**Hand-over after the visit to the layer farm**

The farm's keepers check birds in tiered cages on foot, with a ladder, a scale and a crate. They want a small ride-on electric cart that carries one seated keeper along the aisle, raises him to the upper tiers and lets him weigh birds on board. We expect to sell 50 a year.

**What it must do**
- Carry a 120 kg keeper and 30 kg of birds, 150 kg in all.
- Raise the keeper by at least 400 mm. Lowered, the footrest is no more than 400 mm above the floor.
- Drive at 5 km/h for two hours per charge, and climb and hold on a 1:12 ramp, fully laden.
- Pass a 750 mm aisle, and turn within a 1.9 m radius over everything that swings.
- Stay standing when the raised keeper pulls sideways with EN 280's 200 N, with the standard's extra tenth.
- Come down without battery power, worked from the floor.
- Weigh no more than 180 kg empty; two people push it onto a trailer.

**What it meets there**
- Concrete floors falling up to 1°, litter, dust and ammonia. Carts are wiped, not hosed.
- The farm's bench scale (280 x 330 mm, 113 mm high), slotted crate (380 x 300 x 200 mm) and 8 inch terminal (210 x 130 x 30 mm). A long catching hook also needs a place.
- 48 V chargers, 5 A.

**Money and making**
Aim for 2,500 euros in parts and labour. We are a small steel fabrication shop: no budget for moulds or press tools, and little machining time. The farm's mechanic has spanners and a welder, and buys spares from ordinary dealers.

---

**What the aisle and the cages ask**

The lift raises 150 kg of payload and about 50 kg of deck, seat and mast: 2,000 N. With an empty mass budget of 140 kg, the laden cart is 290 kg. On a 1:12 ramp gravity takes 290 x 9.81 x 0.083 = 236 N, and 2% rolling resistance adds 57 N. The hardest case is the raised keeper pulling sideways.

**Decisions**

1. **One scissor stage under the deck.** A lifting column needs its 400 mm stroke plus some 200 mm of guide below the deck. Over 100 mm of floor clearance that puts the lowered deck at 700 mm. A two-stage scissor doubles arms and pins. One stage with 730 mm arms, swinging from 12° to 57°, lifts 730 x (sin 57° - sin 12°) = 460 mm. The deck goes from 588 to 1,048 mm.

2. **The footrest hangs ahead of the scissor, over the low nose.** It sits 254 mm below the deck, so its plates come down to 334 mm. The steering post passes through the slot between them.

3. **An electric screw actuator lifts the inner arms.** At the bottom the deck rises 3.06 mm per millimetre of stroke, so it needs 2,000 x 3.06 = 6.1 kN; at the top, 3.2 kN. An 8 kN unit with 200 mm stroke takes about 13 s at 15 mm/s. Its self-locking screw holds the load, and a crank stub facing the open rear bay lowers it by hand. Hydraulics would add a pump and leaks over litter.

4. **Arms of 50 x 25 x 3 tube in S355.** With all 2,000 N over the rear rollers, each arm carries 2,000 x 0.557 / 2 = 557 N m at the lift tube. A section modulus near 4,700 mm³ gives about 120 MPa. The actuator's foot stands on a 70 x 30 x 3 S355 beam, where bending both ways adds up to about 120 MPa.

5. **Channel tracks hold the rollers from above and below.** The outer arms pivot on the centre pins, so load on their front ends pushes their rear rollers upwards, by up to 1 kN each. An open rail would let them lift. The acetal rollers are 43 mm in a 44 mm channel.

6. **Four feet and a driven front wheel.** On three wheels the tipping line would pass only 134 mm from the centre at the keeper's seat. Two casters near the nose move it out to about 224 mm, or 202 mm with a caster swung inwards. Outriggers would have to be set at every stop in a 750 mm aisle.

7. **A hub motor in the steered fork.** A driven rear axle needs a differential and chain; the hub motor is one bought unit and leaves the rear wheels free. On the ramp it needs 293 N x 0.127 m = 37 N m, against 35 rated and 80 peak. Its spring-applied brake holds 60 N m; the ramp asks 30.

8. **The driven wheel is sprung.** Beside rigid casters it would lose the floor at a ramp's crest. It touches the floor up to 266 mm ahead of them, so it must drop 266 / 12 = 22 mm below the line of the other wheels. The fork drops 25 mm. Its spring presses with 890 N, and 715 N at full droop. One 30 mm steerer both turns and slides in two bronze bushes.

9. **A latch stops that spring when the deck is up.** Otherwise it would push the raised cart towards tipping. A solenoid bolt enters a groove of the steerer and leaves 2 mm of play. Deck raising is barred until the bolt is home.

10. **The steering column telescopes.** The handlebar rises with the keeper while the wheel stays down. A 20 mm keyed shaft slides in a 32 mm tube and still has 104 mm inside it at full height. Electric steering would add a motor and sensors to fail.

11. **Four 12 V, 20 Ah lead-acid blocks.** Lithium would save weight, but the price aim and local spares decide against it. The 25 kg sits low, and the blocks slide out sideways.

12. **Welded stock tube and folded sheet.** At 50 a year and without press tools, sawn tube and laser-cut blanks need only jigs. Most pieces are S235; scissor arms, side sills and the main fork parts are S355. Lightly loaded tubes have 1.5 mm walls to save mass.

13. **Wheels from the tricycle trade.** The 10 inch rear wheels have drum brakes, both pulled by one lever through a splitter. Each axle is held at both ends, and its head floats in a bush, so the welded wheel bay may be 6 mm out.

**Leads that follow a rising mast**

Handlebar, console and lift leads and the brake cable hang in slack loops ahead of the mast. They are tied to the column, then run down the steering post: the leads to coloured, keyed plugs, the brake cable to its splitter. The motor lead loops from the axle through a clip on the fork leg, with slack for full lock. Stop button and key open a contactor that cuts both drives.

**How the pieces are made**

- Frames: tube sawn, drilled in jigs, welded and powder coated; running faces, bores and threads masked.
- Plates, panels, deck, tray and console: laser cut, folded where needed.
- Pins, bushes, bosses and rollers: turned. Pivot lugs are reamed in line on their cross members before these enter the frame.
- Head tube: bored through after welding, so both bush seats are one cut.
- Bought: motor, actuator, wheels, casters, brakes, seat, scale, crate, terminal, pillow block, batteries and switchgear.

**Order of assembly**

1. Weld and coat chassis, arms, deck with mast, and fork.
2. Fit casters, rear wheels, then the fork with its spring held compressed, column and latch.
3. Fit the switchgear on the tray.
4. Feed the scissor in from the open rear ends of the tracks; pin it, then fit stops and rear angle.
5. Pin the actuator, fit the buffers, and pin on the deck.
6. Fit board, pillow block, shaft and handlebar; shim the pillow block with the deck down.
7. Slide in the batteries, lay the leads, and fit panels, scale, crate and hook.
8. With a rider aboard, set latch play and buffers; adjust brakes and tilt switch.

For service, a stop block moved to a third hole in each track props the deck.

**Check against the brief**

- Payload 150 kg: to be tested. The lift needs 6.1 of 8 kN, but the tracks' upper flanges, which take up to 1 kN from each roller, are not yet proven.
- Lift 400 mm: met, 460 mm.
- Footrest 400 mm: met, 334 mm.
- 5 km/h: met on the level at the motor's rated 104 rpm, with 7 of its 35 N m. Climbing the ramp is to be tested: it exceeds the rated torque slightly and asks a friction of 293 / 815 = 0.36 at full droop, where the spring gives 715 N and the fork's own weight about 100 N. Ballasted to 180 kg empty, the cart asks 293 x 330 / 290 = 333 N, so 42 N m and a friction of 0.41. If it slips on litter, the fork needs a stronger spring; the motor's heating has to be worked out.
- Holding on the ramp: brake torque is sufficient, 60 N m against 34 at 330 kg; grip on litter to be tested.
- Two hours: 960 Wh / 400 W = 2.4 h nominal, but lead-acid yields only some 60% at this rate, 1.4 h. Level driving takes 57 N x 1.39 m/s = 79 W at the wheel, say 230 W with losses, brake and terminal: 576 Wh / 230 W = 2.5 h, to be tested.
- 750 mm aisle: met as drawn, 640 mm wide; a turning grip reaches 327 mm from the centre. To be checked again with the wider stance.
- Turning radius 1.9 m: met at 60° of lock, about 1.65 m over the handlebar with the mast's two carrier arms folded up, and about 1.83 m with them folded forwards. They reach some 500 mm from their hinges; with 100 mm more they would sweep about 1.91 m and just miss it.
- Sideways pull: **missed**. I estimate that the far rear wheel lifts at about 400 N m with a centred 80 kg keeper. 200 N at 1.9 m, which is 1.1 m above the raised footrest, makes 380; with the extra tenth it is 418. Leaning out 150 mm costs another 118 N m. The tilt switch lets the cart stand at 1.5°, which costs (140 + 80) x 9.81 x 0.9 x sin 1.5° = 51 N m, with the centre of mass guessed at 0.9 m. The keeper must not lean and pull at once, but will: wheels and casters must stand wider, and ballast lie low in the chassis, until the cart bears 418 + 118 + 51 = 587 N m in a pull test. The split has to be worked out within 750 mm and 180 kg; ballast costs torque on the ramp.
- Lowering without power: not shown, as the crank isn't in the model yet. It must reach the stub, some 460 mm in from the rear, with hands clear of the scissor, and its effort be tested.
- Mass 180 kg: 140 kg budgeted without ballast and bellows, to be weighed with them. The model's pieces come to about 160 kg by rough densities, scale and crate included, which leaves only some 20 kg for ballast, bellows and leads. At 160 kg empty the ramp asks 293 x 310 / 290 = 313 N, so 40 N m and a friction of 0.38. Pushing 180 kg up 1:12 takes two people 180 x 9.81 x 0.103 = 182 N plus the motor's drag, its brake released by hand; a steeper trailer ramp is to be tested.
- Scale, terminal, hook and 48 V charging: met, with 332 mm between tabs for the scale's 330, a 210 mm bracket, two clips and a 5 A socket. Crate: the rails leave 365 mm for a foot drawn as 350; the farm's has to be measured.
- Floor fall of 1°: to be tested. The tilt switch trips at 1.5° across, and a leaning keeper tilts the cart further on its tyres.
- Dust and ammonia: coated steel, sealed bearings and wipers; life to be tested. Moist ammonia attacks copper alloys: the brass carrier bolts must become steel, and the bronze bushes be tested in it.
- Spares: the control board is our own; ordinary dealers for hub motor, actuator and latch have to be found.
- 2,500 euros: not costed; quotes and labour hours must settle it before release. Stock tube, tricycle wheels, the hub motor and lead-acid blocks serve it.

Other trade-offs: the scissor runs without guards and moves only while its switch is held. That spares no bystander's fingers, so bellows must close its sides and rear and leave the crank free, and a flat blind its front, where the hangers pass the chassis by 7 mm; the bellows' folded height has to be worked out. At a ramp's foot the fork meets its 6 mm upper stop and the casters lift briefly. The controller allows creeping with the deck up, which would leave a raised keeper on three wheels: travel must be barred then, or the stop set higher. With nobody aboard the casters stand slightly clear of the floor.

The model that follows still has the narrow stance without ballast, the open scissor, the brass carrier bolts and creeping with the deck up, and it lacks the crank. I won't release it until all five are cured.

design.py (build123d, millimetres) builds the pieces and their assembly, and ends with product, the parts list, where each made piece names the folder of its shop programs. Its other words: bodies: what moves as one, the first standing still; joins: how the copies of a body hold; joints: a tree, each at 0 in the pose drawn; stops: copies that meet at the end of a range; loops: pins that close a linkage; couples: gears, screws, belts and cables; rolls: how it runs on the floor; springs: their two ends; cables: drawn only; order: each copy with the way it comes from, and how far; show: about six seconds of the product at work; along: threaded on before the wire is fixed; bends: pressed aside as the other moves; carries: the load of its use; yearly: how many are made in a year; spec: the ratings, loads, sizes and flows of such a product; drives: what moves each axis; tools: tool points with their payload. Part 1 of 5:

FILE: design.py
"""Ride-on scissor-lift inspection cart for poultry houses.

x points forward, y to the rider's left; the origin lies on the floor under the rear axle. Of a pair, copy 1 is the right one.
"""
import math

from build123d import *
from build123d.topology import SkipClean


EX, EY, EZ = Vector(1, 0, 0), Vector(0, 1, 0), Vector(0, 0, 1)
SIDES = (-1, 1)
ON_BASE = (Align.CENTER, Align.CENTER, Align.MIN)


def sin(degrees):
    return math.sin(math.radians(degrees))


def cos(degrees):
    return math.cos(math.radians(degrees))


def tan(degrees):
    return math.tan(math.radians(degrees))


# ---------------------------------------------------------------- stock: width, height, wall
FRAME = 30
FRAME_TUBE = (FRAME, FRAME, 2)
LIGHT_TUBE = (FRAME, FRAME, 1.5)
NOSE_TUBE = RIB_TUBE = (FRAME, FRAME, 3)
FLAT_TUBE = (40, 20, 1.5)
FRONT_POST_TUBE = (*FLAT_TUBE[:2], 3)  # the nose hangs on these two posts
HOOP_TUBE = (20, 40, 1.5)
BEAM_TUBE = (70, 30, 3)
SPINE_TUBE = (50, 30, 3)
HEAVY_TUBE = (50, 50, 3)
NECK_TUBE = (40, 100, 2)  # a closed wall beside the rider's toes, down to 10 above the lowered footrest
DECK_TUBE = (40, 40, 2)
ARM_TUBE = (50, 25, 3)
SCALE_TUBE = (25, 25, 1.5)
CARRIER_TUBE = (32, 32, 1.5)  # wider than the upright by a thrust washer on each side
CHANNEL = (50, 25, 3)  # cold-formed; its corners, R4.5 inside at most, are drawn sharp
REAR_ANGLE = (30, 50, 3)
BATTERY_ANGLE = (20, 20, 3)
TUBE_CORNER = 1.5  # outside corner radius of a tube, in walls
SKIN, THIN, SHEET, PLATE = 1, 1.5, 2, 3
CLEAR = {3: 3.4, 4: 4.5, 5: 5.5, 6: 6.6, 8: 9, 10: 11}  # clearance holes
PILOT = {2.9: 2.2, 4.2: 3.3, 4.8: 3.8}  # holes for tapping screws
ACCESS = {8: 14, 10: 17}
BEARING_GRIP = 0.02  # interference of the N7 bearing seats
BREAK = 0.5  # lead-in chamfer of turned pieces

# ---------------------------------------------------------------- chassis
REAR_X, FRONT_X = -236, 764
FRAME_HALF, BOX_HALF = 200, 240
SILL_Z, TRACK_Z = 130, 385  # undersides
BOX_X, BOX_TOP = 210, 390
BEAM_X, SILL_X = 190, BOX_X + SHEET
APRON_Z = 312  # lower edge of the front plate
NOSE_X, NOSE_RADIUS = 990, 50
RAIL_Y = FRAME_HALF - FRAME / 2
SILL_Y = BOX_HALF - FRAME / 2
RAIL_LENGTH = FRONT_X - PLATE - REAR_X
CROSS_LENGTH = 2 * (FRAME_HALF - FRAME)
SILL_TOP = SILL_Z + FRAME
BOX_UNDER = BOX_TOP - FLAT_TUBE[1]
TRACK_TOP = TRACK_Z + CHANNEL[0]
ANGLE_BOLT_Y = 120
PANEL_TOP_SCREWS, PANEL_LOW_SCREWS = (285, 690), (276, 415, 672)
PANEL_SCREW_Y = BOX_HALF - FLAT_TUBE[0] / 2
SKIRT_SCREWS, SKIRT_Z = (-163, 136), 292
SOCKET_X, SOCKET_PITCH, SOCKET_Z = 510, 38, TRACK_Z + CHANNEL[0] / 2
TILT_SWITCH_AT, TILT_SWITCH = (109, 333), (60, 38, 20)
PANEL_WINDOW = ((350, 520), (168, 250), 10)  # in the left panel, at the breaker and the fuses: x, z, corner
GUARD_RADIUS, GUARD_WIDTH, GUARD_ANGLE = 205, 90, 106
HOOP_X, HOOP_Y, HOOP_MITRE = (-215, 200), 310, 45  # centre line

# ---------------------------------------------------------------- wheels
WHEEL_R, WHEEL_Y, TYRE_HALF, TYRE_DEPTH = 175, 258, 30, 48
RIM_HALF, RIM_FLANGE, SPOKES = 23, 10, 5
RIM_LUG, HUB_RINGS, TREAD_GROOVE = (8, 8, 38), ((35.5, 20), (27, 30)), (6, 1.6)  # a lug; radius and place of each ring; place and radius of a groove
WHEEL_BEARING = (17, 40, 12)  # 6203
HUB_IN, HUB_OUT = -26, 34  # hub faces, from the wheel's middle plane
AXLE_PLATE = 6
BRAKE_BACK = FRAME_HALF + AXLE_PLATE - WHEEL_Y
BRAKE_ANCHOR, BRAKE_CAM, BRAKE_STOP = -40, 40, 100  # anchor bolt, cam and cable stop, ahead of the axle
BRAKE_ARM, BRAKE_CAM_D = (60, 5), 10  # length and thickness of the cam's arm
DRUM_R, SHOE_GAP = 52, 0.3
LEVER_REACH, LEVER_SWING = 30, 32  # from the brake lever's pivot to its wire, and its swing: 17 of pull
BRAKE_WIRE, BRAKE_SHEATH = 2, 6  # the sheath is lined and compressionless
BRAKE_RATIO = LEVER_REACH / BRAKE_ARM[0]
BRAKE_CABLE_Y = FRAME_HALF + AXLE_PLATE / 2
AXLE_HEAD_D, AXLE_BUSH_D, AXLE_PLAY = 22, 28, 0.06
PLATED_FIT = 0.05  # a shaft that slides through a bearing is this much under its bore before plating, and 0.03 after
AXLE_FLOAT = 6
AXLE_HEAD = HOOP_Y + HOOP_TUBE[0] / 2 - WHEEL_Y - HUB_OUT
AXLE_SHANK, AXLE_THREAD, AXLE_SOCKET = WHEEL_Y + HUB_OUT - FRAME_HALF - 1, 20, (10, 8)  # the socket takes a 10 mm hexagon key
AXLE_HOLE = WHEEL_BEARING[0] + 0.2
FRONT_R, TRAIL, FORK_HALF = 127, 30, 55  # 10 inch hub motor, 110 mm between the legs
HUB_THREAD, HUB_FLATS, HUB_AXLE, HUB_CORE = (14, 1.5), 10, 90, (60, 24)
HUB_HALF, HUB_BRAKE_R = 43, 48
CASTER_AT, CASTER_HOLES, CASTER_PLATE = (910, 204), (74, 45), 10
CASTER_R, CASTER_TRAIL = 37.5, 40
CASTER_TOP = SILL_Z - CASTER_PLATE
CASTER_DROP = CASTER_TOP - CASTER_R  # casters and rear wheels carry the cart; a spring presses the driven wheel to the floor
CASTER_BOLTS = [(i * CASTER_HOLES[0] / 2, j * CASTER_HOLES[1] / 2) for j in SIDES for i in SIDES]

# ---------------------------------------------------------------- scissor: it runs open, without guards, and only while the lift switch is held
ARM, ARM_ANGLE = 730, 47
LOW_ANGLE, HIGH_ANGLE = 12, 57
ARM_END_R, ARM_TAPER = 19, 60
ARM_RELIEF, ARM_RELIEF_D, ARM_RELIEF_Y = (18, 40), 8, 25.2  # takes off the feather edge where the taper runs out through the narrow wall
ROLLER_D, ROLLER_WIDTH, ROLLER_Y, ROLLER_CHAMFER = 43, 21, 175, 4  # the chamfer clears the channel's inside corners
PIVOT_X, PIVOT_Z = 740, TRACK_Z + CHANNEL[2] + ROLLER_D / 2
RISE = ARM * sin(ARM_ANGLE)
TOP_PIVOT_Z = PIVOT_Z + RISE
BOSS_WELD, BOSS_LAND = 2.5, 2  # a boss stands out of each side of its arm by its fillet's leg and a bare land
BOSS_D, BOSS_LENGTH, BOSS_BORE = 28, ARM_TUBE[1] + 2 * (BOSS_WELD + BOSS_LAND), 20
PIN_D, PIN_PLAY, PRESS = 16, 0.06, 0.05
BUSH_LENGTH, LUG_GAP = BOSS_LENGTH + 1, BOSS_LENGTH + 2
OUTER_Y = ROLLER_Y - BUSH_LENGTH / 2
INNER_Y = OUTER_Y - BUSH_LENGTH
LUG, LUG_R, SADDLE_LEG, LUG_PLAY = 12, 21, 24, 0.2
FLAG, FLAG_R, FLAG_SCREW_AT, FLAG_RECESS = 4, 12, 15, 2  # a flag on each pin is screwed to its lug
PIN_LENGTH = FLAG - FLAG_RECESS + 2 * LUG + LUG_GAP + 1
CENTRE_HEAD = (40, 3)
CENTRE_SHANK = BOSS_LENGTH + LUG_GAP
LIFT_TUBE_AT, EYE_AT = 160, 261  # along the inner arms, from their fixed pivot
LIFT_LUG_GRIP = 35
STOP_BLOCK = (20, 15, 30)
OVERRUN = (1.5, 10)  # from the rollers at the ends of the lift to the stop blocks; 1.5 is 7 of the deck's drop
STOP_X = [PIVOT_X - ARM * cos(end) + s * ((ROLLER_D + STOP_BLOCK[0]) / 2 + gap) for end, s, gap in zip((LOW_ANGLE, HIGH_ANGLE), SIDES, OVERRUN)]
SERVICE_X = 290  # a stop block moved to this hole props the raised deck for service
FOOT = Vector(235, 0, SILL_Z + LUG_R)  # the actuator's lower pin


def eye(angle):
    """The actuator's upper pin, with the arms at that angle."""
    return Vector(PIVOT_X - EYE_AT * cos(angle), 0, PIVOT_Z + EYE_AT * sin(angle))


SHUT, DRAWN, OPEN = ((eye(angle) - FOOT).length for angle in (LOW_ANGLE, ARM_ANGLE, HIGH_ANGLE))  # 400 closed, 200 stroke
ACTUATOR_WAY = (eye(ARM_ANGLE) - FOOT).normalized()
ACTUATOR_D, ACTUATOR_ROD, ACTUATOR_BORE_AT, ACTUATOR_NUT = 60, 25, 70, 25
ACTUATOR_SPARE, CRANK_STUB = 3, (10, 16)  # stroke left past the lower limit switch; hexagon for lowering by hand
ACTUATOR_MOTOR = (72, 76, 225)  # offset, diameter, end
DROP, CLIMB = RISE - ARM * sin(LOW_ANGLE), ARM * sin(HIGH_ANGLE) - RISE

# ---------------------------------------------------------------- deck, footrest, mast
DECK_X, DECK_HALF, DECK_FLANGE = (-197, 803), 207, 52  # the hangers pass ahead of the chassis
DECK_UNDER = TOP_PIVOT_Z + ROLLER_D / 2 + CHANNEL[2]
DECK_Z = DECK_UNDER + SHEET
DECK_TRACK_X = -10  # open end, where the rollers go in
REAR_RIB_X, DECK_RIB_X = -110, 390
# The lowered deck lands with its rib on two buffers over the centre pins, which take road shocks off the lift's screw. They screw 4 in or out of their blocks,
# and are locked where the lower limit switch finds them squeezed by two turns
REST_BLOCK, BUFFER, BUFFER_STUD, BUFFER_SQUEEZE = (25, 19), (25, 19, 2), 23, 2.5  # bar and length; diameter, pad and its plate
REST_AT = (PIVOT_X - DECK_RIB_X + ARM_TUBE[0] / 2 * sin(LOW_ANGLE)) / cos(LOW_ANGLE)  # along the inner arms
REST_GAP = DECK_UNDER - FRAME - DROP - PIVOT_Z - REST_AT * sin(LOW_ANGLE) - ARM_TUBE[0] / 2 * cos(LOW_ANGLE)  # from the lowered arm up to the rib
MAST_Y = DECK_HALF - SHEET - FRAME / 2
MAST_INSIDE = MAST_Y - FRAME / 2
HANGER_X = DECK_X[1] - SHEET - FRAME / 2
STEP_Z, STEP_X, STEP_SLOT = 712, 972, 33  # top of the footrest tubes, their front, half the slot for the steering post
STEP_PLATE, STEP_SINK = 4, 9
STEP_SCREWS = [(STEP_X - FRAME / 2, 120), (HANGER_X, 120)]
STEP_TIE_X, EDGE_STRIP = 880, (96, 6, 2)
MAST_X = 1130  # front face
UPRIGHT_X = MAST_X - FRAME / 2
SHOULDER_Z, HEAD_Z, SHOULDER_ANGLE = 1474, 1545, 33  # centre lines of the arch
SHOULDER_LENGTH = (HEAD_Z - SHOULDER_Z) / sin(SHOULDER_ANGLE)
HEAD_HALF = MAST_Y - SHOULDER_LENGTH * cos(SHOULDER_ANGLE)
KNEE_MITRE, HEAD_MITRE = (90 - SHOULDER_ANGLE) / 2, SHOULDER_ANGLE / 2
FACE_Z, FACE_LOW_SCREW, FACE_TOP_SCREW = 1360, 1403, 50
FACE_SCREWS = [(s * y, z) for y, z in ((MAST_Y, FACE_LOW_SCREW), (MAST_Y - FACE_TOP_SCREW * cos(SHOULDER_ANGLE), SHOULDER_Z + FACE_TOP_SCREW * sin(SHOULDER_ANGLE))) for s in SIDES]
DECK_GUSSET, STEP_GUSSET, MAST_GUSSET = (95, 68), (36, 45), (58, 58)
GUSSET_Y = MAST_Y + FRAME / 2 - PLATE
FOLD_Z, FOLD_TOP, FOLD_GAP = 787, 1288, 8
MAGNET_Z, MAGNET_FLOOR = 1235, 3.5  # a magnet holds each carrier arm up
FOLD_HALF = CARRIER_TUBE[0] / 2
FOLD_OFFSET = FRAME / 2 + FOLD_GAP + FOLD_HALF

# ---------------------------------------------------------------- console
CONSOLE_Z, CONSOLE_DEPTH, CONSOLE_REAR, CONSOLE_SLOPE, CONSOLE_TOP = 1373, 103, 67, 30, 161
CONSOLE_HALF = MAST_Y + FRAME / 2
CONSOLE_X = MAST_X - CONSOLE_DEPTH
DESK = Plane((-CONSOLE_DEPTH, 0, CONSOLE_REAR), x_dir=(cos(CONSOLE_SLOPE), 0, sin(CONSOLE_SLOPE)), z_dir=(-sin(CONSOLE_SLOPE), 0, cos(CONSOLE_SLOPE)))
TERMINAL, TERMINAL_SCREWS = (130, 210, 30), (40, 90)
TERMINAL_ON_DESK = Pos(7, 0, 10) * Rot(0, -30, 0)
BRACKET_SPAN, BRACKET_SCREWS = (20, 68), [(48, s * 60) for s in SIDES]
STOP_BUTTON_AT, LIFT_SWITCH_AT, LIFT_SWITCH_HOLE = (45, 150), (60, -150), (19.2, 13)
GAUGE_AT, GAUGE_HOLE, GAUGE_PITCH = (26, -150), (36.5, 24.5), 50
GAUGE_ON_DESK = DESK.location * Pos(*GAUGE_AT) * Rot(0, 0, -90)
BOARD, BOARD_HOLES, BOARD_Z, STANDOFF = (160, 56, 1.6), (151, 47), 34, 8
BOARD_TERMINALS = {"J1": (-62, -8.5), "J2": (45, -8), "J3": (45, 21), "J4": (-44, 21), "J5": (-22, 21), "J6": (-33, 21), "J7": (-55, 21), "J8": (12, 21), "J9": (-66, 21)}
BOARD_SCREWS = [(i * BOARD_HOLES[0] / 2, j * BOARD_HOLES[1] / 2) for i in (-1, 0, 1) for j in SIDES]
GROMMET_HOLE = 16
CONSOLE_GROMMETS, DESK_GROMMET = [(-35, -60), (-35, 25), (-50, MAST_Y - 5)], (44, 0)

# ---------------------------------------------------------------- steering
PILLOW, PILLOW_BASE, PILLOW_SLOT = (33.3, 95, 15), (127, 38), (19, 13)  # UCP204: centre height, bolt pitch, foot; its base; its slots
PILLOW_SHIM = (116, FRAME, PLATE)  # 0 to 6 thick as needed: shim and slots bring the shaft into line with the column
COLUMN_X = MAST_X + PILLOW_SHIM[2] + PILLOW[0]
AXLE_X = COLUMN_X - TRAIL
POST_X, POST_TOP, NECK_Z = 960, 458, 394
NECK_LENGTH = COLUMN_X - POST_X - HEAVY_TUBE[0] / 2
# the fork's one steerer turns and slides in the head tube; it follows the floor over the crest of a 1:12 ramp and lets the casters stand
DROOP, BUMP = 25, 6
CROWN_Z, CROWN, CROWN_RIM, LEG, LEG_TOP = 264, 12, 8, 12, 40
LEG_Y = FORK_HALF + LEG / 2
AXLE_CAP, AXLE_CAP_SCREW, AXLE_CAP_GAP = (54, LEG, 16), 20, 0.5  # squeezes the flats of the motor's axle
AXLE_SAG = 6  # tyres and frame give this much under a rider, so the middle of the legs' notches lies this far below the unloaded wheel's axle
AXLE_SET = 6  # the axle is clamped up to this much above or below that middle, which sets the latch's play with a rider aboard and takes up tyre wear
# a clip on the right leg leads the motor's lead back and up, clear of footrest and lock plate: its place and lean; its bore, width and height
FORK_CLIP_AT, FORK_CLIP_LEAN, FORK_CLIP = (24, 108), 40, (8, 12, 20)
STEERER_PLAY, STEERER_COLLAR, STEERER_FILLET = 0.12, (37, 8), 0.8  # hard chrome takes 0.04 of the play
HEAD_BEARING, HEAD_CORNER = (30, 55, 13), 1  # 6006: the fork turns under its spring on it
HEAD_BEARING_Z = CROWN_Z + CROWN + STEERER_COLLAR[1]
SPRING_D, SPRING_WIRE, SPRING_COILS, SPRING_FREE, SPRING_FITTED = 78.5, 6.5, 7, 213, 85  # presses with 890 N, and with 715 at full droop
SPRING_Z, SPRING_SPIGOT, SPRING_FLANGE = HEAD_BEARING_Z + 1, SPRING_D - 2 * SPRING_WIRE - 1, 80
CUP_FLANGE, CUP_LIP, SPRING_GUIDE = 5, (46, 4), (3, 13)  # the lower seat's flange, and its lip on the bearing; the upper seat's flange and length
HEAD_FOOT, HEAD_TOP = HEAD_BEARING_Z + HEAD_BEARING[2] + CUP_LIP[1] + BUMP, 455
HEAD_TUBE_D, HEAD_TUBE_BORE, HEAD_SEAT, HEAD_TUBE_LENGTH = 52, 39, 40, HEAD_TOP - HEAD_FOOT  # the tube as bought, and as bored
FORK_BUSH_LENGTH, WIPER, WIPER_ROOM, HEAD_WASHER = 25, 7, 8, (54, 25.2, PLATE)
LOCK, PEG_D, PEG_R, LOCK_PLATE, LOCK_DISC, LOCK_EAR = 60, 20, 62, 6, 45, (70, 14)
LOCK_PLATE_Z = SPRING_Z + SPRING_FITTED + SPRING_GUIDE[0]
NECK_NOTCH = (50, LOCK_PLATE_Z + LOCK_PLATE - NECK_Z + NECK_TUBE[1] / 2)  # room for the spring, from the steering axis and from the neck's underside
# Unless the cart is driven with the deck down, a bolt stands in a groove of the steerer. The fork then drops by the play at most,
# so its spring can't push the raised cart over
LATCH_Z, LATCH_PLAY, LATCH_GROOVE_D, LATCH_STROKE = 402, 2, 24, 3.5
LATCH_BOLT, LATCH_TIP, LATCH_THREAD = (10, 6), LATCH_GROOVE_D / 2 + 0.3, (16, 1.5)  # the bolt's diameter and its nose across flats
LATCH_NOSE, LATCH_CAN, LATCH_BOSS, LATCH_BOSS_Y = (16, 52), (35, 58), (24, 20), HEAD_SEAT / 2 + 0.5  # the nose's ends from the steering axis
COLUMN_Z, COLUMN_TOP, COLUMN_TUBE = HEAD_TOP + DROOP + HEAD_WASHER[2], 1092, (32, 4)
COLUMN_BORE, COLUMN_GRIP, COLUMN_BOLT = 25, 30, 16
SHAFT_D, SHAFT_Z, SHAFT_TOP = 20, 910, 1622
SHAFT_R = (SHAFT_D - PLATED_FIT) / 2
COLUMN_BUSH, BUSH_SCREW_Z = 40, COLUMN_TOP - 15
KEY, KEY_TIP, SLIDE_SPARE = (56, 8, 8), 6, 15  # the whole key is in the keyway at full height
KEY_Z = COLUMN_TOP - COLUMN_BUSH - 5 - KEY[0] / 2
KEYWAY = (KEY_Z + KEY[0] / 2 - SHAFT_Z + DROP + SLIDE_SPARE, KEY[1] + 0.1, SHAFT_D / 2 - KEY_TIP + 0.4)
PILLOW_SCREW_Z, DOG = 19, (4, 3)  # the set screw's dog point stands in a hole of the shaft
STEM_Z, STEM_BOLT_Z, STEM_SCREWS = 1575, 1598, [(i * 17, j * 8) for i in SIDES for j in SIDES]
BAR_D, BAR_WALL, BAR_Z, BAR_RADIUS = 22.2, 2, 1640, 45
BAR_MIDDLE, BAR_KNEE, BAR_SWEEP, BAR_END = 55, (-35, 128, 92), 25, 190
GRIP_AT, GRIP_D, GRIP_CAP, GRIP_RIB = 72, 32, 8, 6
TIE_Z, POST_TIE_Z, LEVER_DROOP = 1042, (298, 449), 15
POST_ARCH = 10  # the leads arch this far behind the post in its upper tie, clear of the cap's edge

# ---------------------------------------------------------------- seat, scale, hook
SEAT_X, PEDESTAL = 515, (306, 250, 112)
SEAT_Z = DECK_Z + PEDESTAL[2]
SEAT_BOLTS = [(x, s * 105) for x in (-90, 105) for s in SIDES]
SEAT_HINGE, SEAT_HALF, BACK_AT, BACK_TILT = (-178, 162), 208, (-144, 113), 8
# upholstery, row by row: place, half width, underside, seam, bolster, middle
CUSHION = [(-110, 150, 42, 68, 76, 72), (-100, 185, 30, 74, 92, 81), (-65, 201, 22, 78, 102, 88), (15, 205, 18, 66, 108, 93), (95, 206, 17, 52, 111, 99),
           (175, 206, 20, 48, 110, 103), (218, 204, 25, 48, 103, 99), (238, 195, 34, 48, 84, 82), (245, 178, 42, 48, 60, 59)]
BACKREST = [(0, 160, -45, -30, -16, -18), (8, 180, -58, -30, 8, -4), (35, 189, -66, -29, 26, 0), (100, 190, -66, -22, 37, 0), (165, 180, -62, -12, 34, 0),
            (240, 166, -56, -14, 28, 3), (290, 156, -50, -14, 24, 14), (312, 140, -40, -14, 10, 6), (320, 115, -24, -14, -4, -5)]
PAD, PAD_PITCH, PAD_FIRST, PIPING = (72, 98, 24), (80, 108), 46, 2.5
CONVERTER_Y, CONVERTER_SCREWS = 75, (25, 97)
DECK_GROMMETS = [(590, -75), (590, 60)]
SCALE_X, SCALE = 30, (280, 330, 113)
GUARD_X, GUARD_LENGTH, GUARD_POST_Y, GUARD_POST = 195, 340, 118, 75
GUARD_SCREW_Y, TAB = (-90, -30, 30, 90), (60, 28, 4)
CRATE_FOOT, CRATE_TOP, CRATE_HEIGHT, CRATE_WALL = (350, 262), (372, 288), 203, 2.5
CRATE_SLOT, CRATE_PITCH, CRATE_SLOTS, CRATE_ROWS = (5, 24), (14, 34), (23, 17), 5
HOOK_Y, HOOK_Z, HOOK_X, HOOK_TUBE = -DECK_HALF - 18, DECK_Z - 20, (-45, 640), (12, 1.5)
HOOK_GRIP, HOOK_GRIP_BORE = (148, 26), 68
HOOK_PIN, HOOK_PIN_AT = (3, 24), 20
HOOK_ROD_X = HOOK_X[0] + SHEET
HOOK_CLIPS = (190, 493)
TINE_D, TINE, TINE_BEND, TINE_RADIUS, TINE_FAN, TINE_APEX = 4, (76, 34), 55, 16, 13, 24
TINE_PLATE, HOOK_ROLL = 28, 35  # the hook lies in its clips with its tines turned down

# ---------------------------------------------------------------- electrics
TRAY_X, TRAY_HALF, TRAY_FLANGE = (345, 724), 218, 20  # the batteries slide out sideways, behind the box post
TRAY_Z = SILL_TOP + SHEET
BATTERY, BATTERY_PITCH = (181, 77, 170), 77.5
BATTERY_X = TRAY_X[1] - 2 * SHEET - BATTERY[0] / 2
BATTERY_Y = [(k - 1.5) * BATTERY_PITCH for k in range(4)]
POLE = (72, 22, 8)
PACK_HALF = 2 * BATTERY_PITCH
STRAP_BOLT_Y, STRAP_HALF = PACK_HALF + 3.5, PACK_HALF + 13
STRAP_PAD, STRAP_SQUEEZE, STRAP_ROD = 3, 0.3, 195
STRAP_HOLE = (BATTERY_ANGLE[0] + BATTERY_ANGLE[2]) / 2
STRAP_Z = TRAY_Z + BATTERY[2] + STRAP_PAD * (1 - STRAP_SQUEEZE)
# units on the tray, and the brake splitter under it: x, y, pitch of their two screws
CONTROLLER_AT, CONTACTOR_AT, BREAKER_AT, SPLITTER_AT, FUSES_AT = (437, -160, 146), (462, 88, 72), (385, 190, 52), (470, 0, 70), (470, 188, 80)
CONTROLLER, CONTACTOR, BREAKER, SPLITTER, FUSES = (130, 84, 44), (52, 48, 62), (34, 44, 48), (52, 28, 18), (64, 50, 34)
UNIT_EAR = 2
TRAY_CLIP_AT, ARM_CLIP_AT, CABLE_CLIP = (400, -98), 415, (5, 12, 9)  # the deck lead's clips; their bore, width and height
TRAY_SCREWS, SPLITTER_SCREWS = ([(x + s * pitch / 2, y) for x, y, pitch in units for s in SIDES] for units in ((CONTROLLER_AT, CONTACTOR_AT, BREAKER_AT, FUSES_AT), [SPLITTER_AT]))
PLUG = (30, 16, 11)
# in-line plugs in the nose: place and heading
PLUGS = {"Yellow": (772, -170, 200, 195), "Red": (815, -170, 182, 205), "Blue": (800, -122, 186, 225), "White": (828, -85, 200, 225), "Green": (918, -100, 186, 260)}


# ================================================================ helpers
def place(origin, x=EX, z=EZ):
    return Plane(origin, x_dir=x, z_dir=z).location


def aim(origin, z):
    """Places a round piece with its axis along z."""
    return place(origin, EY if abs(z.X) > 0.9 else EX, z)


def stand(origin):
    """Places a length of stock upright, its width along y."""
    return place(origin, EZ, -EX)


def across(x, z, length):
    """Places a length of stock across the cart."""
    return place((x, -length / 2, z), EY)


def rod(at, along, d, length, mode=Mode.ADD):
    with Locations(Plane(at, z_dir=along)):
        Cylinder(d / 2, length, align=ON_BASE, mode=mode)


def hole(at, along, d, depth):
    rod(at, along, d, depth, Mode.SUBTRACT)


def block(x, y, z, mode=Mode.ADD):
    """A box between the given pairs of coordinates."""
    with Locations((sum(x) / 2, sum(y) / 2, sum(z) / 2)):
        Box(abs(x[1] - x[0]), abs(y[1] - y[0]), abs(z[1] - z[0]), mode=mode)


def outline(corners, plane=Plane.XY):
    """A sketch through the corners (x, y) or (x, y, radius)."""
    with BuildSketch() as sketch:
        Polygon(*[c[:2] for c in corners], align=None)
        for corner in corners:
            if len(corner) > 2:
                fillet(sketch.vertices().sort_by_distance((*corner[:2], 0))[0], corner[2])
    face = sketch.face()
    return plane * (face if face.normal_at().Z > 0 else -face)


def rounded(width, height, radius, plane=Plane.XY):
    with BuildSketch() as sketch:
        RectangleRounded(width, height, radius)
    return plane * sketch.face()


def tube_section(section, plane=Plane.YZ):
    width, height, wall = section
    with BuildSketch() as sketch:
        RectangleRounded(width, height, TUBE_CORNER * wall)
        RectangleRounded(width - 2 * wall, height - 2 * wall, (TUBE_CORNER - 1) * wall, mode=Mode.SUBTRACT)
    return plane * sketch.face()


def folded(points, thickness, plane):
    """The section of a sheet whose middle runs through the points; the inside radius is one thickness."""
    with BuildSketch() as sketch:
        with BuildLine():
            FilletPolyline(*points, radius=1.5 * thickness)
        trace(line_width=thickness)
    return plane * sketch.face()


def tube(section, length, upright=(), level=(), one_wall=(), under=(), mitres=(0, 0)):
    """Box tube along x. Holes are (x, d): upright and level ones go through both walls, one_wall ones through the top, under ones through the bottom."""
    width, height, wall = section
    with BuildPart() as part:
        extrude(tube_section(section, Plane.YZ.offset(-width)), length + 2 * width)
        for x, mitre, keep in ((0, mitres[0], Keep.TOP), (length, mitres[1], Keep.BOTTOM)):
            split(bisect_by=Plane((x, 0, 0), z_dir=(cos(mitre), -sin(mitre), 0)), keep=keep)
        for x, d in upright:
            hole((x, 0, height / 2), -EZ, d, height)
        for x, d in level:
            hole((x, width / 2, 0), -EY, d, width)
        for x, d in one_wall:
            hole((x, 0, height / 2), -EZ, d, wall)
        for x, d in under:
            hole((x, 0, -height / 2), EZ, d, wall)
    return part.part


def channel(length, holes=()):
    """Track channel along x, its back on z = 0. Holes are (mouth, direction, d)."""
    width, height, wall = CHANNEL
    with BuildPart() as part:
        block((0, length), (-width / 2, width / 2), (0, height))
        block((0, length), (wall - width / 2, width / 2 - wall), (wall, height), Mode.SUBTRACT)
        for at, along, d in holes:
            hole(at, along, d, wall)
    return part.part


def angle(section, length, holes=()):
    width, height, wall = section
    with BuildPart() as part:
        extrude(outline([(0, 0), (width, 0), (width, wall), (wall, wall), (wall, height), (0, height)], Plane.YZ), length)
        for x, y, d in holes:
            hole((x, y, 0), EZ, d, wall)
    return part.part


def plate(corners, thickness, holes=()):
    """A flat piece on z = 0. Holes are (x, y, d)."""
    with BuildPart() as part:
        extrude(outline(corners), thickness)
        for x, y, d in holes:
            hole((x, y, 0), EZ, d, thickness)
    return part.part


def turned(profile):
    """A round piece about z, from its section (r, z)."""
    with BuildPart() as part:
        revolve(outline(profile, Plane.XZ), Axis.Z)
    return part.part


def sleeve(d, bore, length):
    """The section of a sleeve with all four edges broken."""
    a, b, c = bore / 2, d / 2, BREAK
    return [(a + c, 0), (b - c, 0), (b, c), (b, length - c), (b - c, length), (a + c, length), (a, length - c), (a, c)]


def threaded_end(r, z, length):
    """The section from a shoulder of radius r at z over a relief to the tip of an M12 thread."""
    return [(r, z - BREAK), (r - BREAK, z), (4.7, z), (4.7, z + 3), (6, z + 3), (6, z + length - 1.2), (4.8, z + length), (0, z + length)]


def eye_lean(root_x, root_half, r):
    """The angle at which a flank from the root touches the eye."""
    return math.degrees(math.atan2(root_half, root_x) + math.acos(r / math.hypot(root_x, root_half)))


def tapered_eye(root_x, root_half, r, other_half=None):
    """The sketch of a lug: an eye of radius r about the origin, with flanks that run to its root."""
    other_half = other_half or root_half
    lean, other = eye_lean(root_x, root_half, r), eye_lean(root_x, other_half, r)
    with BuildSketch() as sketch:
        with BuildLine():
            flanks = Polyline((r * cos(lean), r * sin(lean)), (root_x, root_half), (root_x, -other_half), (r * cos(other), -r * sin(other)))
            ThreePointArc(flanks @ 1, (-r, 0), flanks @ 0)
        make_face()
    face = sketch.face()
    return face if face.normal_at().Z > 0 else -face


def bent(points, radius, d, wall=0):
    """Round stock bent through the points."""
    with BuildPart() as part:
        with BuildLine() as path:
            FilletPolyline(*points, radius=radius)
        with BuildSketch(Plane(points[0], z_dir=Vector(points[1]) - Vector(points[0]))):
            Circle(d / 2)
            if wall:
                Circle(d / 2 - wall, mode=Mode.SUBTRACT)
        sweep(path=path.wire())
    return part.part


def bow(section, points, radius):
    """Box tube bent in the plane z = 0."""
    heading = (Vector(points[1]) - Vector(points[0])).normalized()
    with BuildPart() as part:
        with BuildLine() as path:
            FilletPolyline(*points, radius=radius)
        sweep(tube_section(section, Plane(points[0], x_dir=EZ.cross(heading), z_dir=heading)), path=path.wire())
    return part.part


# ================================================================ chassis
def track_rail(side, more=()):
    """The rollers go in at the open rear end."""
    stops = [((x - REAR_X, -side * CHANNEL[0] / 2, FRAME / 2), side * EY, CLEAR[8]) for x in (*STOP_X, SERVICE_X)]
    return channel(RAIL_LENGTH, [*stops, *more])


def make_right_track():
    socket = [((SOCKET_X + k * SOCKET_PITCH / 2 - REAR_X, 0, 0), EZ, CLEAR[4] if k else 12) for k in (-1, 0, 1)]
    return track_rail(-1, socket)


def make_left_track():
    return track_rail(1)


def make_top_rail():
    stops = [x - REAR_X for x in (*STOP_X, SERVICE_X)]
    return tube(LIGHT_TUBE, RAIL_LENGTH, one_wall=[(x, CLEAR[8]) for x in stops], under=[(x, ACCESS[8]) for x in stops], level=[(x - REAR_X, PILOT[4.8]) for x in SKIRT_SCREWS])


def make_axle_rail():
    return tube(FRAME_TUBE, BEAM_X - REAR_X)


def make_post():
    return tube(FRAME_TUBE, TRACK_Z - FRAME - SILL_Z)


def make_cross_tube():
    bolts = [CROSS_LENGTH / 2 + s * ANGLE_BOLT_Y for s in SIDES]
    return tube(FRAME_TUBE, CROSS_LENGTH, one_wall=[(x, CLEAR[8]) for x in bolts], under=[(x, ACCESS[8]) for x in bolts])


def make_actuator_beam():
    return tube(BEAM_TUBE, 2 * (BOX_HALF - SHEET))


def cap(section):
    x, y, r = section[0] / 2 - 0.5, section[1] / 2 - 0.5, TUBE_CORNER * section[2]
    return plate([(-x, -y, r), (x, -y, r), (x, y, r), (-x, y, r)], SHEET)


def make_beam_cap():
    return cap(BEAM_TUBE)


def make_post_cap():
    return cap(HEAVY_TUBE)


def make_tube_cap():
    return cap(FRAME_TUBE)


def make_sill():
    return tube(FRAME_TUBE, FRONT_X - SILL_X, one_wall=[(x - SILL_X, PILOT[4.8]) for x in PANEL_LOW_SCREWS])


def make_front_sill():
    return tube(FRAME_TUBE, 2 * (BOX_HALF - FRAME))


def make_box_post():
    return tube(FLAT_TUBE, BOX_UNDER - SILL_TOP)


def make_front_post():
    return tube(FRONT_POST_TUBE, BOX_UNDER - SILL_TOP)


def make_box_rail():
    """Its ends stay open."""
    return tube(FLAT_TUBE, FRONT_X - BOX_X, one_wall=[(x - BOX_X, PILOT[4.8]) for x in PANEL_TOP_SCREWS])


def make_front_plate():
    wide = BOX_HALF - FLAT_TUBE[1] + 0.25  # reaches into the posts' round corners
    half = [(wide, APRON_Z), (wide, BOX_UNDER), (FRAME_HALF, BOX_UNDER), (FRAME_HALF, TRACK_TOP)]
    corners = [(y, z - APRON_Z) for y, z in half] + [(-y, z - APRON_Z) for y, z in reversed(half)]
    return plate(corners, PLATE, [(TILT_SWITCH_AT[0], TILT_SWITCH_AT[1] - APRON_Z, CLEAR[5])])


REAR_ANGLE_LENGTH = 2 * (FRAME_HALF - CHANNEL[1]) - 1


def make_rear_angle():
    return angle(REAR_ANGLE, REAR_ANGLE_LENGTH, [(REAR_ANGLE_LENGTH / 2 + s * ANGLE_BOLT_Y, FRAME / 2, CLEAR[8]) for s in SIDES])


NOSE_PATH = [(0, -SILL_Y, 0), (NOSE_X - FRAME / 2 - FRONT_X, -SILL_Y, 0), (NOSE_X - FRAME / 2 - FRONT_X, SILL_Y, 0), (0, SILL_Y, 0)]
HOOP_BAR, HOOP_LEG = HOOP_X[1] - HOOP_X[0], HOOP_Y - FRAME_HALF


def make_nose_bow():
    return bow(NOSE_TUBE, NOSE_PATH, NOSE_RADIUS)


def make_hoop_bar():
    return tube(HOOP_TUBE, HOOP_BAR, level=[(-HOOP_X[0], AXLE_BUSH_D)], mitres=(-HOOP_MITRE, HOOP_MITRE))


def make_hoop_leg():
    return tube(HOOP_TUBE, HOOP_LEG, mitres=(0, HOOP_MITRE))


def make_spine():
    return tube(SPINE_TUBE, NOSE_X - FRAME - FRONT_X)


def make_steering_post():
    return tube(HEAVY_TUBE, POST_TOP - SILL_TOP)


NECK_COPE = math.sqrt((HEAD_TUBE_D / 2) ** 2 - (NECK_TUBE[0] / 2 - NECK_TUBE[2]) ** 2)


def make_neck():
    # its side walls butt on the head tube above the lock plate, and its top is coped to it
    with BuildPart() as part:
        extrude(tube_section(NECK_TUBE), NECK_LENGTH - NECK_COPE - 0.1)
        hole((NECK_LENGTH, 0, -NECK_TUBE[1] / 2), EZ, HEAD_TUBE_D, NECK_TUBE[1])
        block((NECK_LENGTH - NECK_NOTCH[0], NECK_LENGTH), (-NECK_TUBE[0], NECK_TUBE[0]), (-NECK_TUBE[1], NECK_NOTCH[1] - NECK_TUBE[1] / 2), Mode.SUBTRACT)
    return part.part


def make_neck_cap():
    # closes the neck under the lock plate
    half, high, r = NECK_TUBE[0] / 2 - 0.5, NECK_NOTCH[1] - LOCK_PLATE, TUBE_CORNER * NECK_TUBE[2]
    return plate([(-half, 0.5, r), (half, 0.5, r), (half, high), (-half, high)], SHEET)


LATCH_BOSS_HOLE = LATCH_BOSS[0] + 0.2


def make_head_tube():
    # bored through for both bushes and wipers after welding; the latch's boss stands on the left, the grease nipple on the right
    with BuildPart() as part:
        revolve(outline(sleeve(HEAD_TUBE_D, HEAD_SEAT, HEAD_TUBE_LENGTH), Plane.XZ), Axis.Z)
        hole((0, 0, LATCH_Z - HEAD_FOOT), EY, LATCH_BOSS_HOLE, HEAD_TUBE_D)
        hole((0, 0, LATCH_Z - HEAD_FOOT), -EY, 6, HEAD_TUBE_D)
    return part.part


def make_latch_boss():
    # tapped after welding
    with BuildPart() as part:
        rod((0, 0, 0), EX, *LATCH_BOSS)
        hole((0, 0, 0), EX, LATCH_THREAD[0], LATCH_BOSS[1])
    return part.part


def make_lock_plate():
    # the fork's spring bears on it, and the fork's peg meets its ears at full lock; welded from above
    (reach, width), tail = LOCK_EAR, 0.2 - NECK_NOTCH[0]
    ear = [Vector(along, PEG_D / 2 + beside).rotate(Axis.Z, LOCK) for along, beside in ((LOCK_DISC / 2, 0), (reach, 0), (reach, width))]
    half = [(ear[0].X, ear[0].Y), (ear[1].X, ear[1].Y, 2), (ear[2].X, ear[2].Y, 8), (tail, NECK_TUBE[0] / 2 + 5, 4)]
    with BuildPart() as part:
        with BuildSketch():
            Circle(LOCK_DISC)
            add(outline(half + [(c[0], -c[1], *c[2:]) for c in reversed(half)]))
            Circle(HEAD_TUBE_D / 2 + 0.2, mode=Mode.SUBTRACT)
        extrude(amount=LOCK_PLATE)
    return part.part


def make_axle_plate():
    low = SILL_Z - FRAME + 4 - WHEEL_R
    corners = [(-65, low, 3), (45, low, 3), (18, 24, 15), (-60, 24, 15)]
    return plate(corners, AXLE_PLATE, [(0, 0, AXLE_HOLE), (BRAKE_ANCHOR, 0, CLEAR[8])])


AXLE_BUSH = (AXLE_BUSH_D - 0.2, AXLE_HEAD_D, AXLE_HEAD - AXLE_FLOAT)


def make_axle_bush():
    return turned(sleeve(*AXLE_BUSH))


def make_caster_plate():
    rear, inner, front, out = -50, -76, NOSE_X - 5 - CASTER_AT[0], BOX_HALF - 3 - CASTER_AT[1]
    return plate([(rear, inner, 4), (front, inner, 4), (front, out, NOSE_RADIUS), (rear, out, 4)], CASTER_PLATE, [(x, y, 8) for x, y in CASTER_BOLTS])


def make_track_stop():
    length, width, height = STOP_BLOCK
    with BuildPart() as part:
        block((0, height), (-width / 2, width / 2), (-length / 2, length / 2))
        hole((0, 0, 0), EX, 8, height)
    return part.part


def side_panel(window=None):
    top, out = BOX_TOP + SKIN / 2, SKIN / 2
    with BuildPart() as part:
        extrude(folded([(out, SILL_Z), (out, top), (3 - FLAT_TUBE[0], top)], SKIN, Plane.YZ.offset(BOX_X + 1)), FRONT_X - BOX_X - 1, dir=EX)
        for x in PANEL_TOP_SCREWS:
            hole((x, PANEL_SCREW_Y - BOX_HALF, BOX_TOP), EZ, CLEAR[5], SKIN)
        for x in PANEL_LOW_SCREWS:
            hole((x, 0, SILL_Z + FRAME / 2), EY, CLEAR[5], SKIN)
        if window:
            (rear, front), (low, high), r = window
            extrude(outline([(rear, low, r), (front, low, r), (front, high, r), (rear, high, r)], Plane.XZ), SKIN, dir=EY, mode=Mode.SUBTRACT)
    return part.part


def make_left_panel():
    return side_panel(PANEL_WINDOW)


def make_right_panel():
    return mirror(side_panel(), Plane.XZ)


def make_skirt():
    low, top = SKIRT_Z - WHEEL_R, TRACK_Z + 1 - WHEEL_R
    with BuildPart() as part:
        extrude(outline([(REAR_X, low, 3), (BOX_X - 1, low, 3), (BOX_X - 1, top, 2), (REAR_X, top, 2)]), SKIN)
        hole((0, 0, 0), EZ, 2 * (GUARD_RADIUS - 10), SKIN)
        for x in SKIRT_SCREWS:
            hole((x, TRACK_Z - FRAME / 2 - WHEEL_R, 0), EZ, CLEAR[5], SKIN)
    return part.part


GUARD_CORNER = 10


def make_mudguard():
    with BuildPart() as part:
        with BuildSketch(Plane.XZ.rotated((0, 0, 90 - GUARD_ANGLE / 2))):
            with Locations((GUARD_RADIUS, 0)):
                Rectangle(SKIN, GUARD_WIDTH, align=Align.MIN)
        revolve(axis=Axis.Z, revolution_arc=GUARD_ANGLE)
        fillet(part.edges().group_by(Axis.Z)[-1].filter_by(GeomType.LINE), GUARD_CORNER)
    return part.part


def make_tray():
    # carries batteries and switchgear
    rear, front, mid = TRAY_X[0] + SHEET / 2, TRAY_X[1] - SHEET / 2, SHEET / 2
    with BuildPart() as part:
        extrude(folded([(rear, TRAY_FLANGE), (rear, mid), (front, mid), (front, TRAY_FLANGE)], SHEET, Plane.XZ), TRAY_HALF, both=True)
        for x, y in TRAY_SCREWS + SPLITTER_SCREWS:
            hole((x, y, 0), EZ, PILOT[4.2], SHEET)
        for s in SIDES:
            hole((BATTERY_X, s * STRAP_BOLT_Y, 0), EZ, CLEAR[6], SHEET)
    return part.part


def make_battery_stop():
    return angle(BATTERY_ANGLE, 2 * PACK_HALF)


def make_battery_strap():
    # two threaded rods draw it down on the pad
    return angle(BATTERY_ANGLE, 2 * STRAP_HALF, [(STRAP_HALF + s * STRAP_BOLT_Y, STRAP_HOLE, CLEAR[6]) for s in SIDES])


def make_battery_pad():
    with BuildPart() as part:
        Box(BATTERY_ANGLE[0], 2 * PACK_HALF - 10, STRAP_PAD, align=ON_BASE)
    return part.part


# ================================================================ wheels
AXLE_R = (WHEEL_BEARING[0] - PLATED_FIT) / 2
AXLE_HEAD_R = (AXLE_HEAD_D - AXLE_PLAY) / 2
REAR_AXLE_PROFILE = [(0, -AXLE_HEAD), (AXLE_HEAD_R - BREAK, -AXLE_HEAD), (AXLE_HEAD_R, BREAK - AXLE_HEAD), (AXLE_HEAD_R, -BREAK), (AXLE_HEAD_R - BREAK, 0), (AXLE_R, 0),
                     *threaded_end(AXLE_R, AXLE_SHANK, AXLE_THREAD)]
HUB_SPACER = (23, WHEEL_BEARING[0] + 0.5, HUB_OUT - HUB_IN - 2 * WHEEL_BEARING[2])


def make_rear_axle():
    """Goes in from outside, and its nut clamps bearings and brake to the axle plate; the head lies under z = 0."""
    flats, depth = AXLE_SOCKET
    with BuildPart() as part:
        revolve(outline(REAR_AXLE_PROFILE, Plane.XZ), Axis.Z)
        hole((0, 0, -AXLE_HEAD), EZ, flats, depth + 3)
        with BuildSketch(Plane.XY.offset(-AXLE_HEAD)):
            RegularPolygon(flats / 2 + 0.05, 6, major_radius=False)
        extrude(amount=depth, mode=Mode.SUBTRACT)
    return part.part


def make_hub_spacer():
    return turned(sleeve(*HUB_SPACER))

def tyre(radius, sipes):
    bead = radius - TYRE_DEPTH
    with BuildPart() as part:
        with BuildSketch(Plane.XZ):
            with BuildLine():
                seat = Polyline((bead + RIM_FLANGE, RIM_HALF), (bead + RIM_FLANGE, RIM_HALF - 4), (bead, RIM_HALF - 4), (bead, 4 - RIM_HALF),
                                (bead + RIM_FLANGE, 4 - RIM_HALF), (bead + RIM_FLANGE, -RIM_HALF))
                wall = ThreePointArc(seat @ 1, (radius - 22, -TYRE_HALF), (radius - 8, 6 - TYRE_HALF))
                crown = ThreePointArc(wall @ 1, (radius, 0), (radius - 8, TYRE_HALF - 6))
                ThreePointArc(crown @ 1, (radius - 22, TYRE_HALF), seat @ 0)
            make_face()
        revolve(axis=Axis.Z)
        with Locations(*[Rot(0, 0, (k + (s > 0) / 2) * 360 / sipes) * Pos(radius, 0, s * 15) * Rot(0, -s * 19, 0) * Rot(s * 30, 0, 0) for k in range(sipes) for s in SIDES]):
            Box(11, 3.5, 22, mode=Mode.SUBTRACT)
        with Locations(*[(0, 0, s * TREAD_GROOVE[0]) for s in SIDES]):
            Torus(radius - 1, TREAD_GROOVE[1], mode=Mode.SUBTRACT)
    return part.part


def make_rear_tyre():
    return tyre(WHEEL_R, 40)


def make_front_tyre():
    return tyre(FRONT_R, 28)


def rim_section(radius):
    bead = radius - TYRE_DEPTH
    half = [(bead - 6, 8), (bead + 2, RIM_HALF), (bead + RIM_FLANGE, RIM_HALF), (bead + RIM_FLANGE, RIM_HALF - 4), (bead, RIM_HALF - 4)]
    return outline(half + [(r, -z) for r, z in reversed(half)], Plane.XZ)


def make_rear_wheel():
    """10 inch cast wheel with its brake drum; z points outward."""
    seat, wide, reach = (WHEEL_BEARING[1] - BEARING_GRIP) / 2, WHEEL_BEARING[2], WHEEL_R - TYRE_DEPTH - 3
    land = HUB_SPACER[0] / 2 + 0.25
    hub = [(seat, HUB_OUT), (26, HUB_OUT), (28, 26), (35, 24), (36, 16), (42, 14), (42, -14), (56, -14), (56, -42), (DRUM_R, -42), (DRUM_R, -18), (26, -18), (26, HUB_IN),
           (seat, HUB_IN), (seat, HUB_IN + wide), (17, HUB_IN + wide), (land, HUB_IN + wide + 6), (land, HUB_OUT - wide - 6), (17, HUB_OUT - wide), (seat, HUB_OUT - wide)]
    prong = [(40, 3.5), (70, 3.5, 4), (78, 17, 16), (reach - 2, 27), (reach - 1, 22), (81, 12.5, 10)]
    fork = outline([*prong, (74, 0, 12), *[(corner[0], -corner[1], *corner[2:]) for corner in reversed(prong)]])
    with BuildPart() as part:
        revolve(rim_section(WHEEL_R), Axis.Z)
        revolve(outline(hub, Plane.XZ), Axis.Z)
        for r, z in HUB_RINGS:
            with Locations((0, 0, z)):
                Torus(r, 1, mode=Mode.SUBTRACT)
        with PolarLocations(reach - 2, SPOKES):
            Box(*RIM_LUG)
        with BuildSketch():
            for k in range(SPOKES):
                with Locations(Rot(0, 0, k * 360 / SPOKES)):
                    add(fork)
                with Locations(Rot(0, 0, (k + 0.5) * 360 / SPOKES)):
                    Polygon((40, -3), (reach, -2), (reach, 2), (40, 3), align=None)
        extrude(amount=7, both=True)
    return part.part


def drum_brake():
    # back plate with shoes and spacer; an ear carries the adjuster, on which the cable's sheath bears
    reach, wire, shoe = BRAKE_ARM[0], BRAKE_CABLE_Y - WHEEL_Y, DRUM_R - SHOE_GAP
    with BuildPart() as part:
        revolve(outline([(8.6, BRAKE_BACK), (59, BRAKE_BACK), (59, -44), (shoe, -44), (shoe, -22), (45, -22), (45, -40), (12, -40), (12, HUB_IN), (8.6, HUB_IN)], Plane.XZ), Axis.Z)
        extrude(outline([(54, -10), (BRAKE_STOP + 8, reach - 10, 4), (BRAKE_STOP + 8, reach + 10, 4), (36, 40)], Plane.XY.offset(BRAKE_BACK)), 7)
        block((BRAKE_STOP - 4, BRAKE_STOP + 4), (reach - 7, reach + 7), (wire - 2.8, BRAKE_BACK))
        rod((BRAKE_STOP + 4, reach, wire), EX, 5.6, 18)
        rod((BRAKE_STOP + 9, reach, wire), EX, 5.8, 4)
        hole((BRAKE_STOP - 4, reach, wire), EX, BRAKE_WIRE + 0.8, 26)
        hole((BRAKE_CAM, 0, -40), EZ, 17, 18)
        hole((BRAKE_CAM, 0, BRAKE_BACK), EZ, BRAKE_CAM_D + 0.1, 12)
        hole((BRAKE_ANCHOR, 0, BRAKE_BACK), EZ, 8, 12)
    return part.part


def make_drum_brake():
    return drum_brake()


def make_left_drum_brake():
    return mirror(drum_brake(), Plane.XZ)


def make_brake_arm():
    # the cam with its arm, which points along x; the shoes' springs return it
    (reach, thick), cam = BRAKE_ARM, AXLE_PLATE / 2 + 12.1
    with BuildPart() as part:
        with BuildSketch():
            Circle(9)
            Polygon((0, -8), (reach, -5), (reach, 5), (0, 8), align=None)
            with Locations((reach, 0)):
                Circle(6)
        extrude(amount=thick / 2, both=True)
        rod((0, 0, 0), EZ, BRAKE_CAM_D, cam)
        block((-7, 7), (-3.5, 3.5), (cam, cam + 14))
    return part.part


def make_hub_motor_axle():
    # stator, planet carrier and the can of the spring-applied brake, on an M14 axle with 10 mm flats
    r = HUB_THREAD[0] / 2
    with BuildPart() as part:
        Cylinder(r, 2 * HUB_AXLE)
        for s in SIDES:
            block((s * HUB_FLATS / 2, s * r), (-r, r), (-HUB_AXLE, HUB_AXLE), Mode.SUBTRACT)
        Cylinder(9, 2 * FORK_HALF)
        Cylinder(HUB_CORE[0], 2 * HUB_CORE[1])
        rod((0, 0, 0), EZ, 2 * HUB_BRAKE_R, HUB_HALF - 1)
    return part.part


def make_hub_motor_shell():
    # ring gear housing and rim
    half = [(FRONT_R - TYRE_DEPTH - 3, 8), (70, 8), (70, 32), (58, 36), (22, HUB_HALF), (9.05, HUB_HALF), (9.05, HUB_CORE[1] + 0.2), (HUB_CORE[0] + 0.5, HUB_CORE[1] + 0.2)]
    with BuildPart() as part:
        revolve(rim_section(FRONT_R), Axis.Z)
        revolve(outline(half + [(r, -z) for r, z in reversed(half)], Plane.XZ), Axis.Z)
        hole((0, 0, 0), EZ, 2 * HUB_BRAKE_R + 0.1, HUB_HALF)
    return part.part


def make_caster_base():
    with BuildPart() as part:
        extrude(rounded(CASTER_HOLES[0] + 20, CASTER_HOLES[1] + 20, 8), -PLATE)
        rod((0, 0, 0), -EZ, 56, 13)
        rod((0, 0, 0), -EZ, 14, 24)
        rod((0, 0, -20.2), -EZ, 30, 4)
        for x, y in CASTER_BOLTS:
            hole((x, y, 0), -EZ, CLEAR[8], PLATE)
    return part.part


def make_caster_fork():
    cheek = [(-27, -16), (-22, -34), (CASTER_TRAIL - 16, -CASTER_DROP - 13, 10), (CASTER_TRAIL + 14, -CASTER_DROP - 13, 12), (CASTER_TRAIL + 4, -36), (22, -16)]
    guard, rib = turned([(11.6, 17.5), (19, 17.5), (22, 13), (21, 13), (18, 16.5), (11.6, 16.5)]), ((16, -46), (2, -30))  # thread guard; the rib pressed into each cheek
    with BuildPart() as part:
        rod((0, 0, -13.1), -EZ, 60, 7)
        hole((0, 0, 0), -EZ, 14.1, 21)
        for s in SIDES:
            extrude(outline(cheek, Plane.XZ.offset(s * 18.5)), 1.5, both=True)
            rod((CASTER_TRAIL, s * 19, -CASTER_DROP), s * EY, 22, 2)
            with Locations(aim((CASTER_TRAIL, 0, -CASTER_DROP), s * EY)):
                add(guard)
                with Locations((0, 0, 21)):
                    add(hex_bolt(8, 2))
            with BuildSketch(Plane.XZ.offset(s * 20)):
                SlotCenterPoint(*rib, 6)
            extrude(amount=1.2, both=True)
        rod((CASTER_TRAIL, -19, -CASTER_DROP), EY, 10, 38)
    return part.part


def make_caster_wheel():
    half = [(5.05, 16.7), (11, 16.7), (12, 11), (28, 11), (29, 14), (CASTER_R, 14, 7)]
    return turned(half + [(c[0], -c[1], *c[2:]) for c in reversed(half)])


# ================================================================ scissor
ARM_HOLE = BOSS_D + 0.2
PIVOT_BUSH = (BOSS_BORE + PRESS, PIN_D + PRESS, BUSH_LENGTH)  # the bore closes to size as the bush is pressed in


def make_scissor_arm():
    half = ARM_TUBE[0] / 2
    with BuildPart() as part:
        extrude(tube_section(ARM_TUBE, Plane.YZ.offset(-ARM_END_R)), ARM + 2 * ARM_END_R)
        for end in (Pos(0, 0), Pos(ARM, 0) * Rot(0, 0, 180)):
            extrude(end * (outline([(-30, -30), (ARM_TAPER, -30), (ARM_TAPER, 30), (-30, 30)]) - tapered_eye(ARM_TAPER, half, ARM_END_R)), half, both=True, mode=Mode.SUBTRACT)
        with BuildSketch():
            with Locations((ARM / 2, 0)), GridLocations(ARM - sum(ARM_RELIEF), 2 * ARM_RELIEF_Y, 2, 2):
                SlotCenterToCenter(ARM_RELIEF[1] - ARM_RELIEF[0], ARM_RELIEF_D)
        extrude(amount=half, both=True, mode=Mode.SUBTRACT)
        with Locations((0, 0), (ARM / 2, 0), (ARM, 0)):
            Cylinder(ARM_HOLE / 2, ARM_TUBE[1], mode=Mode.SUBTRACT)
    return part.part
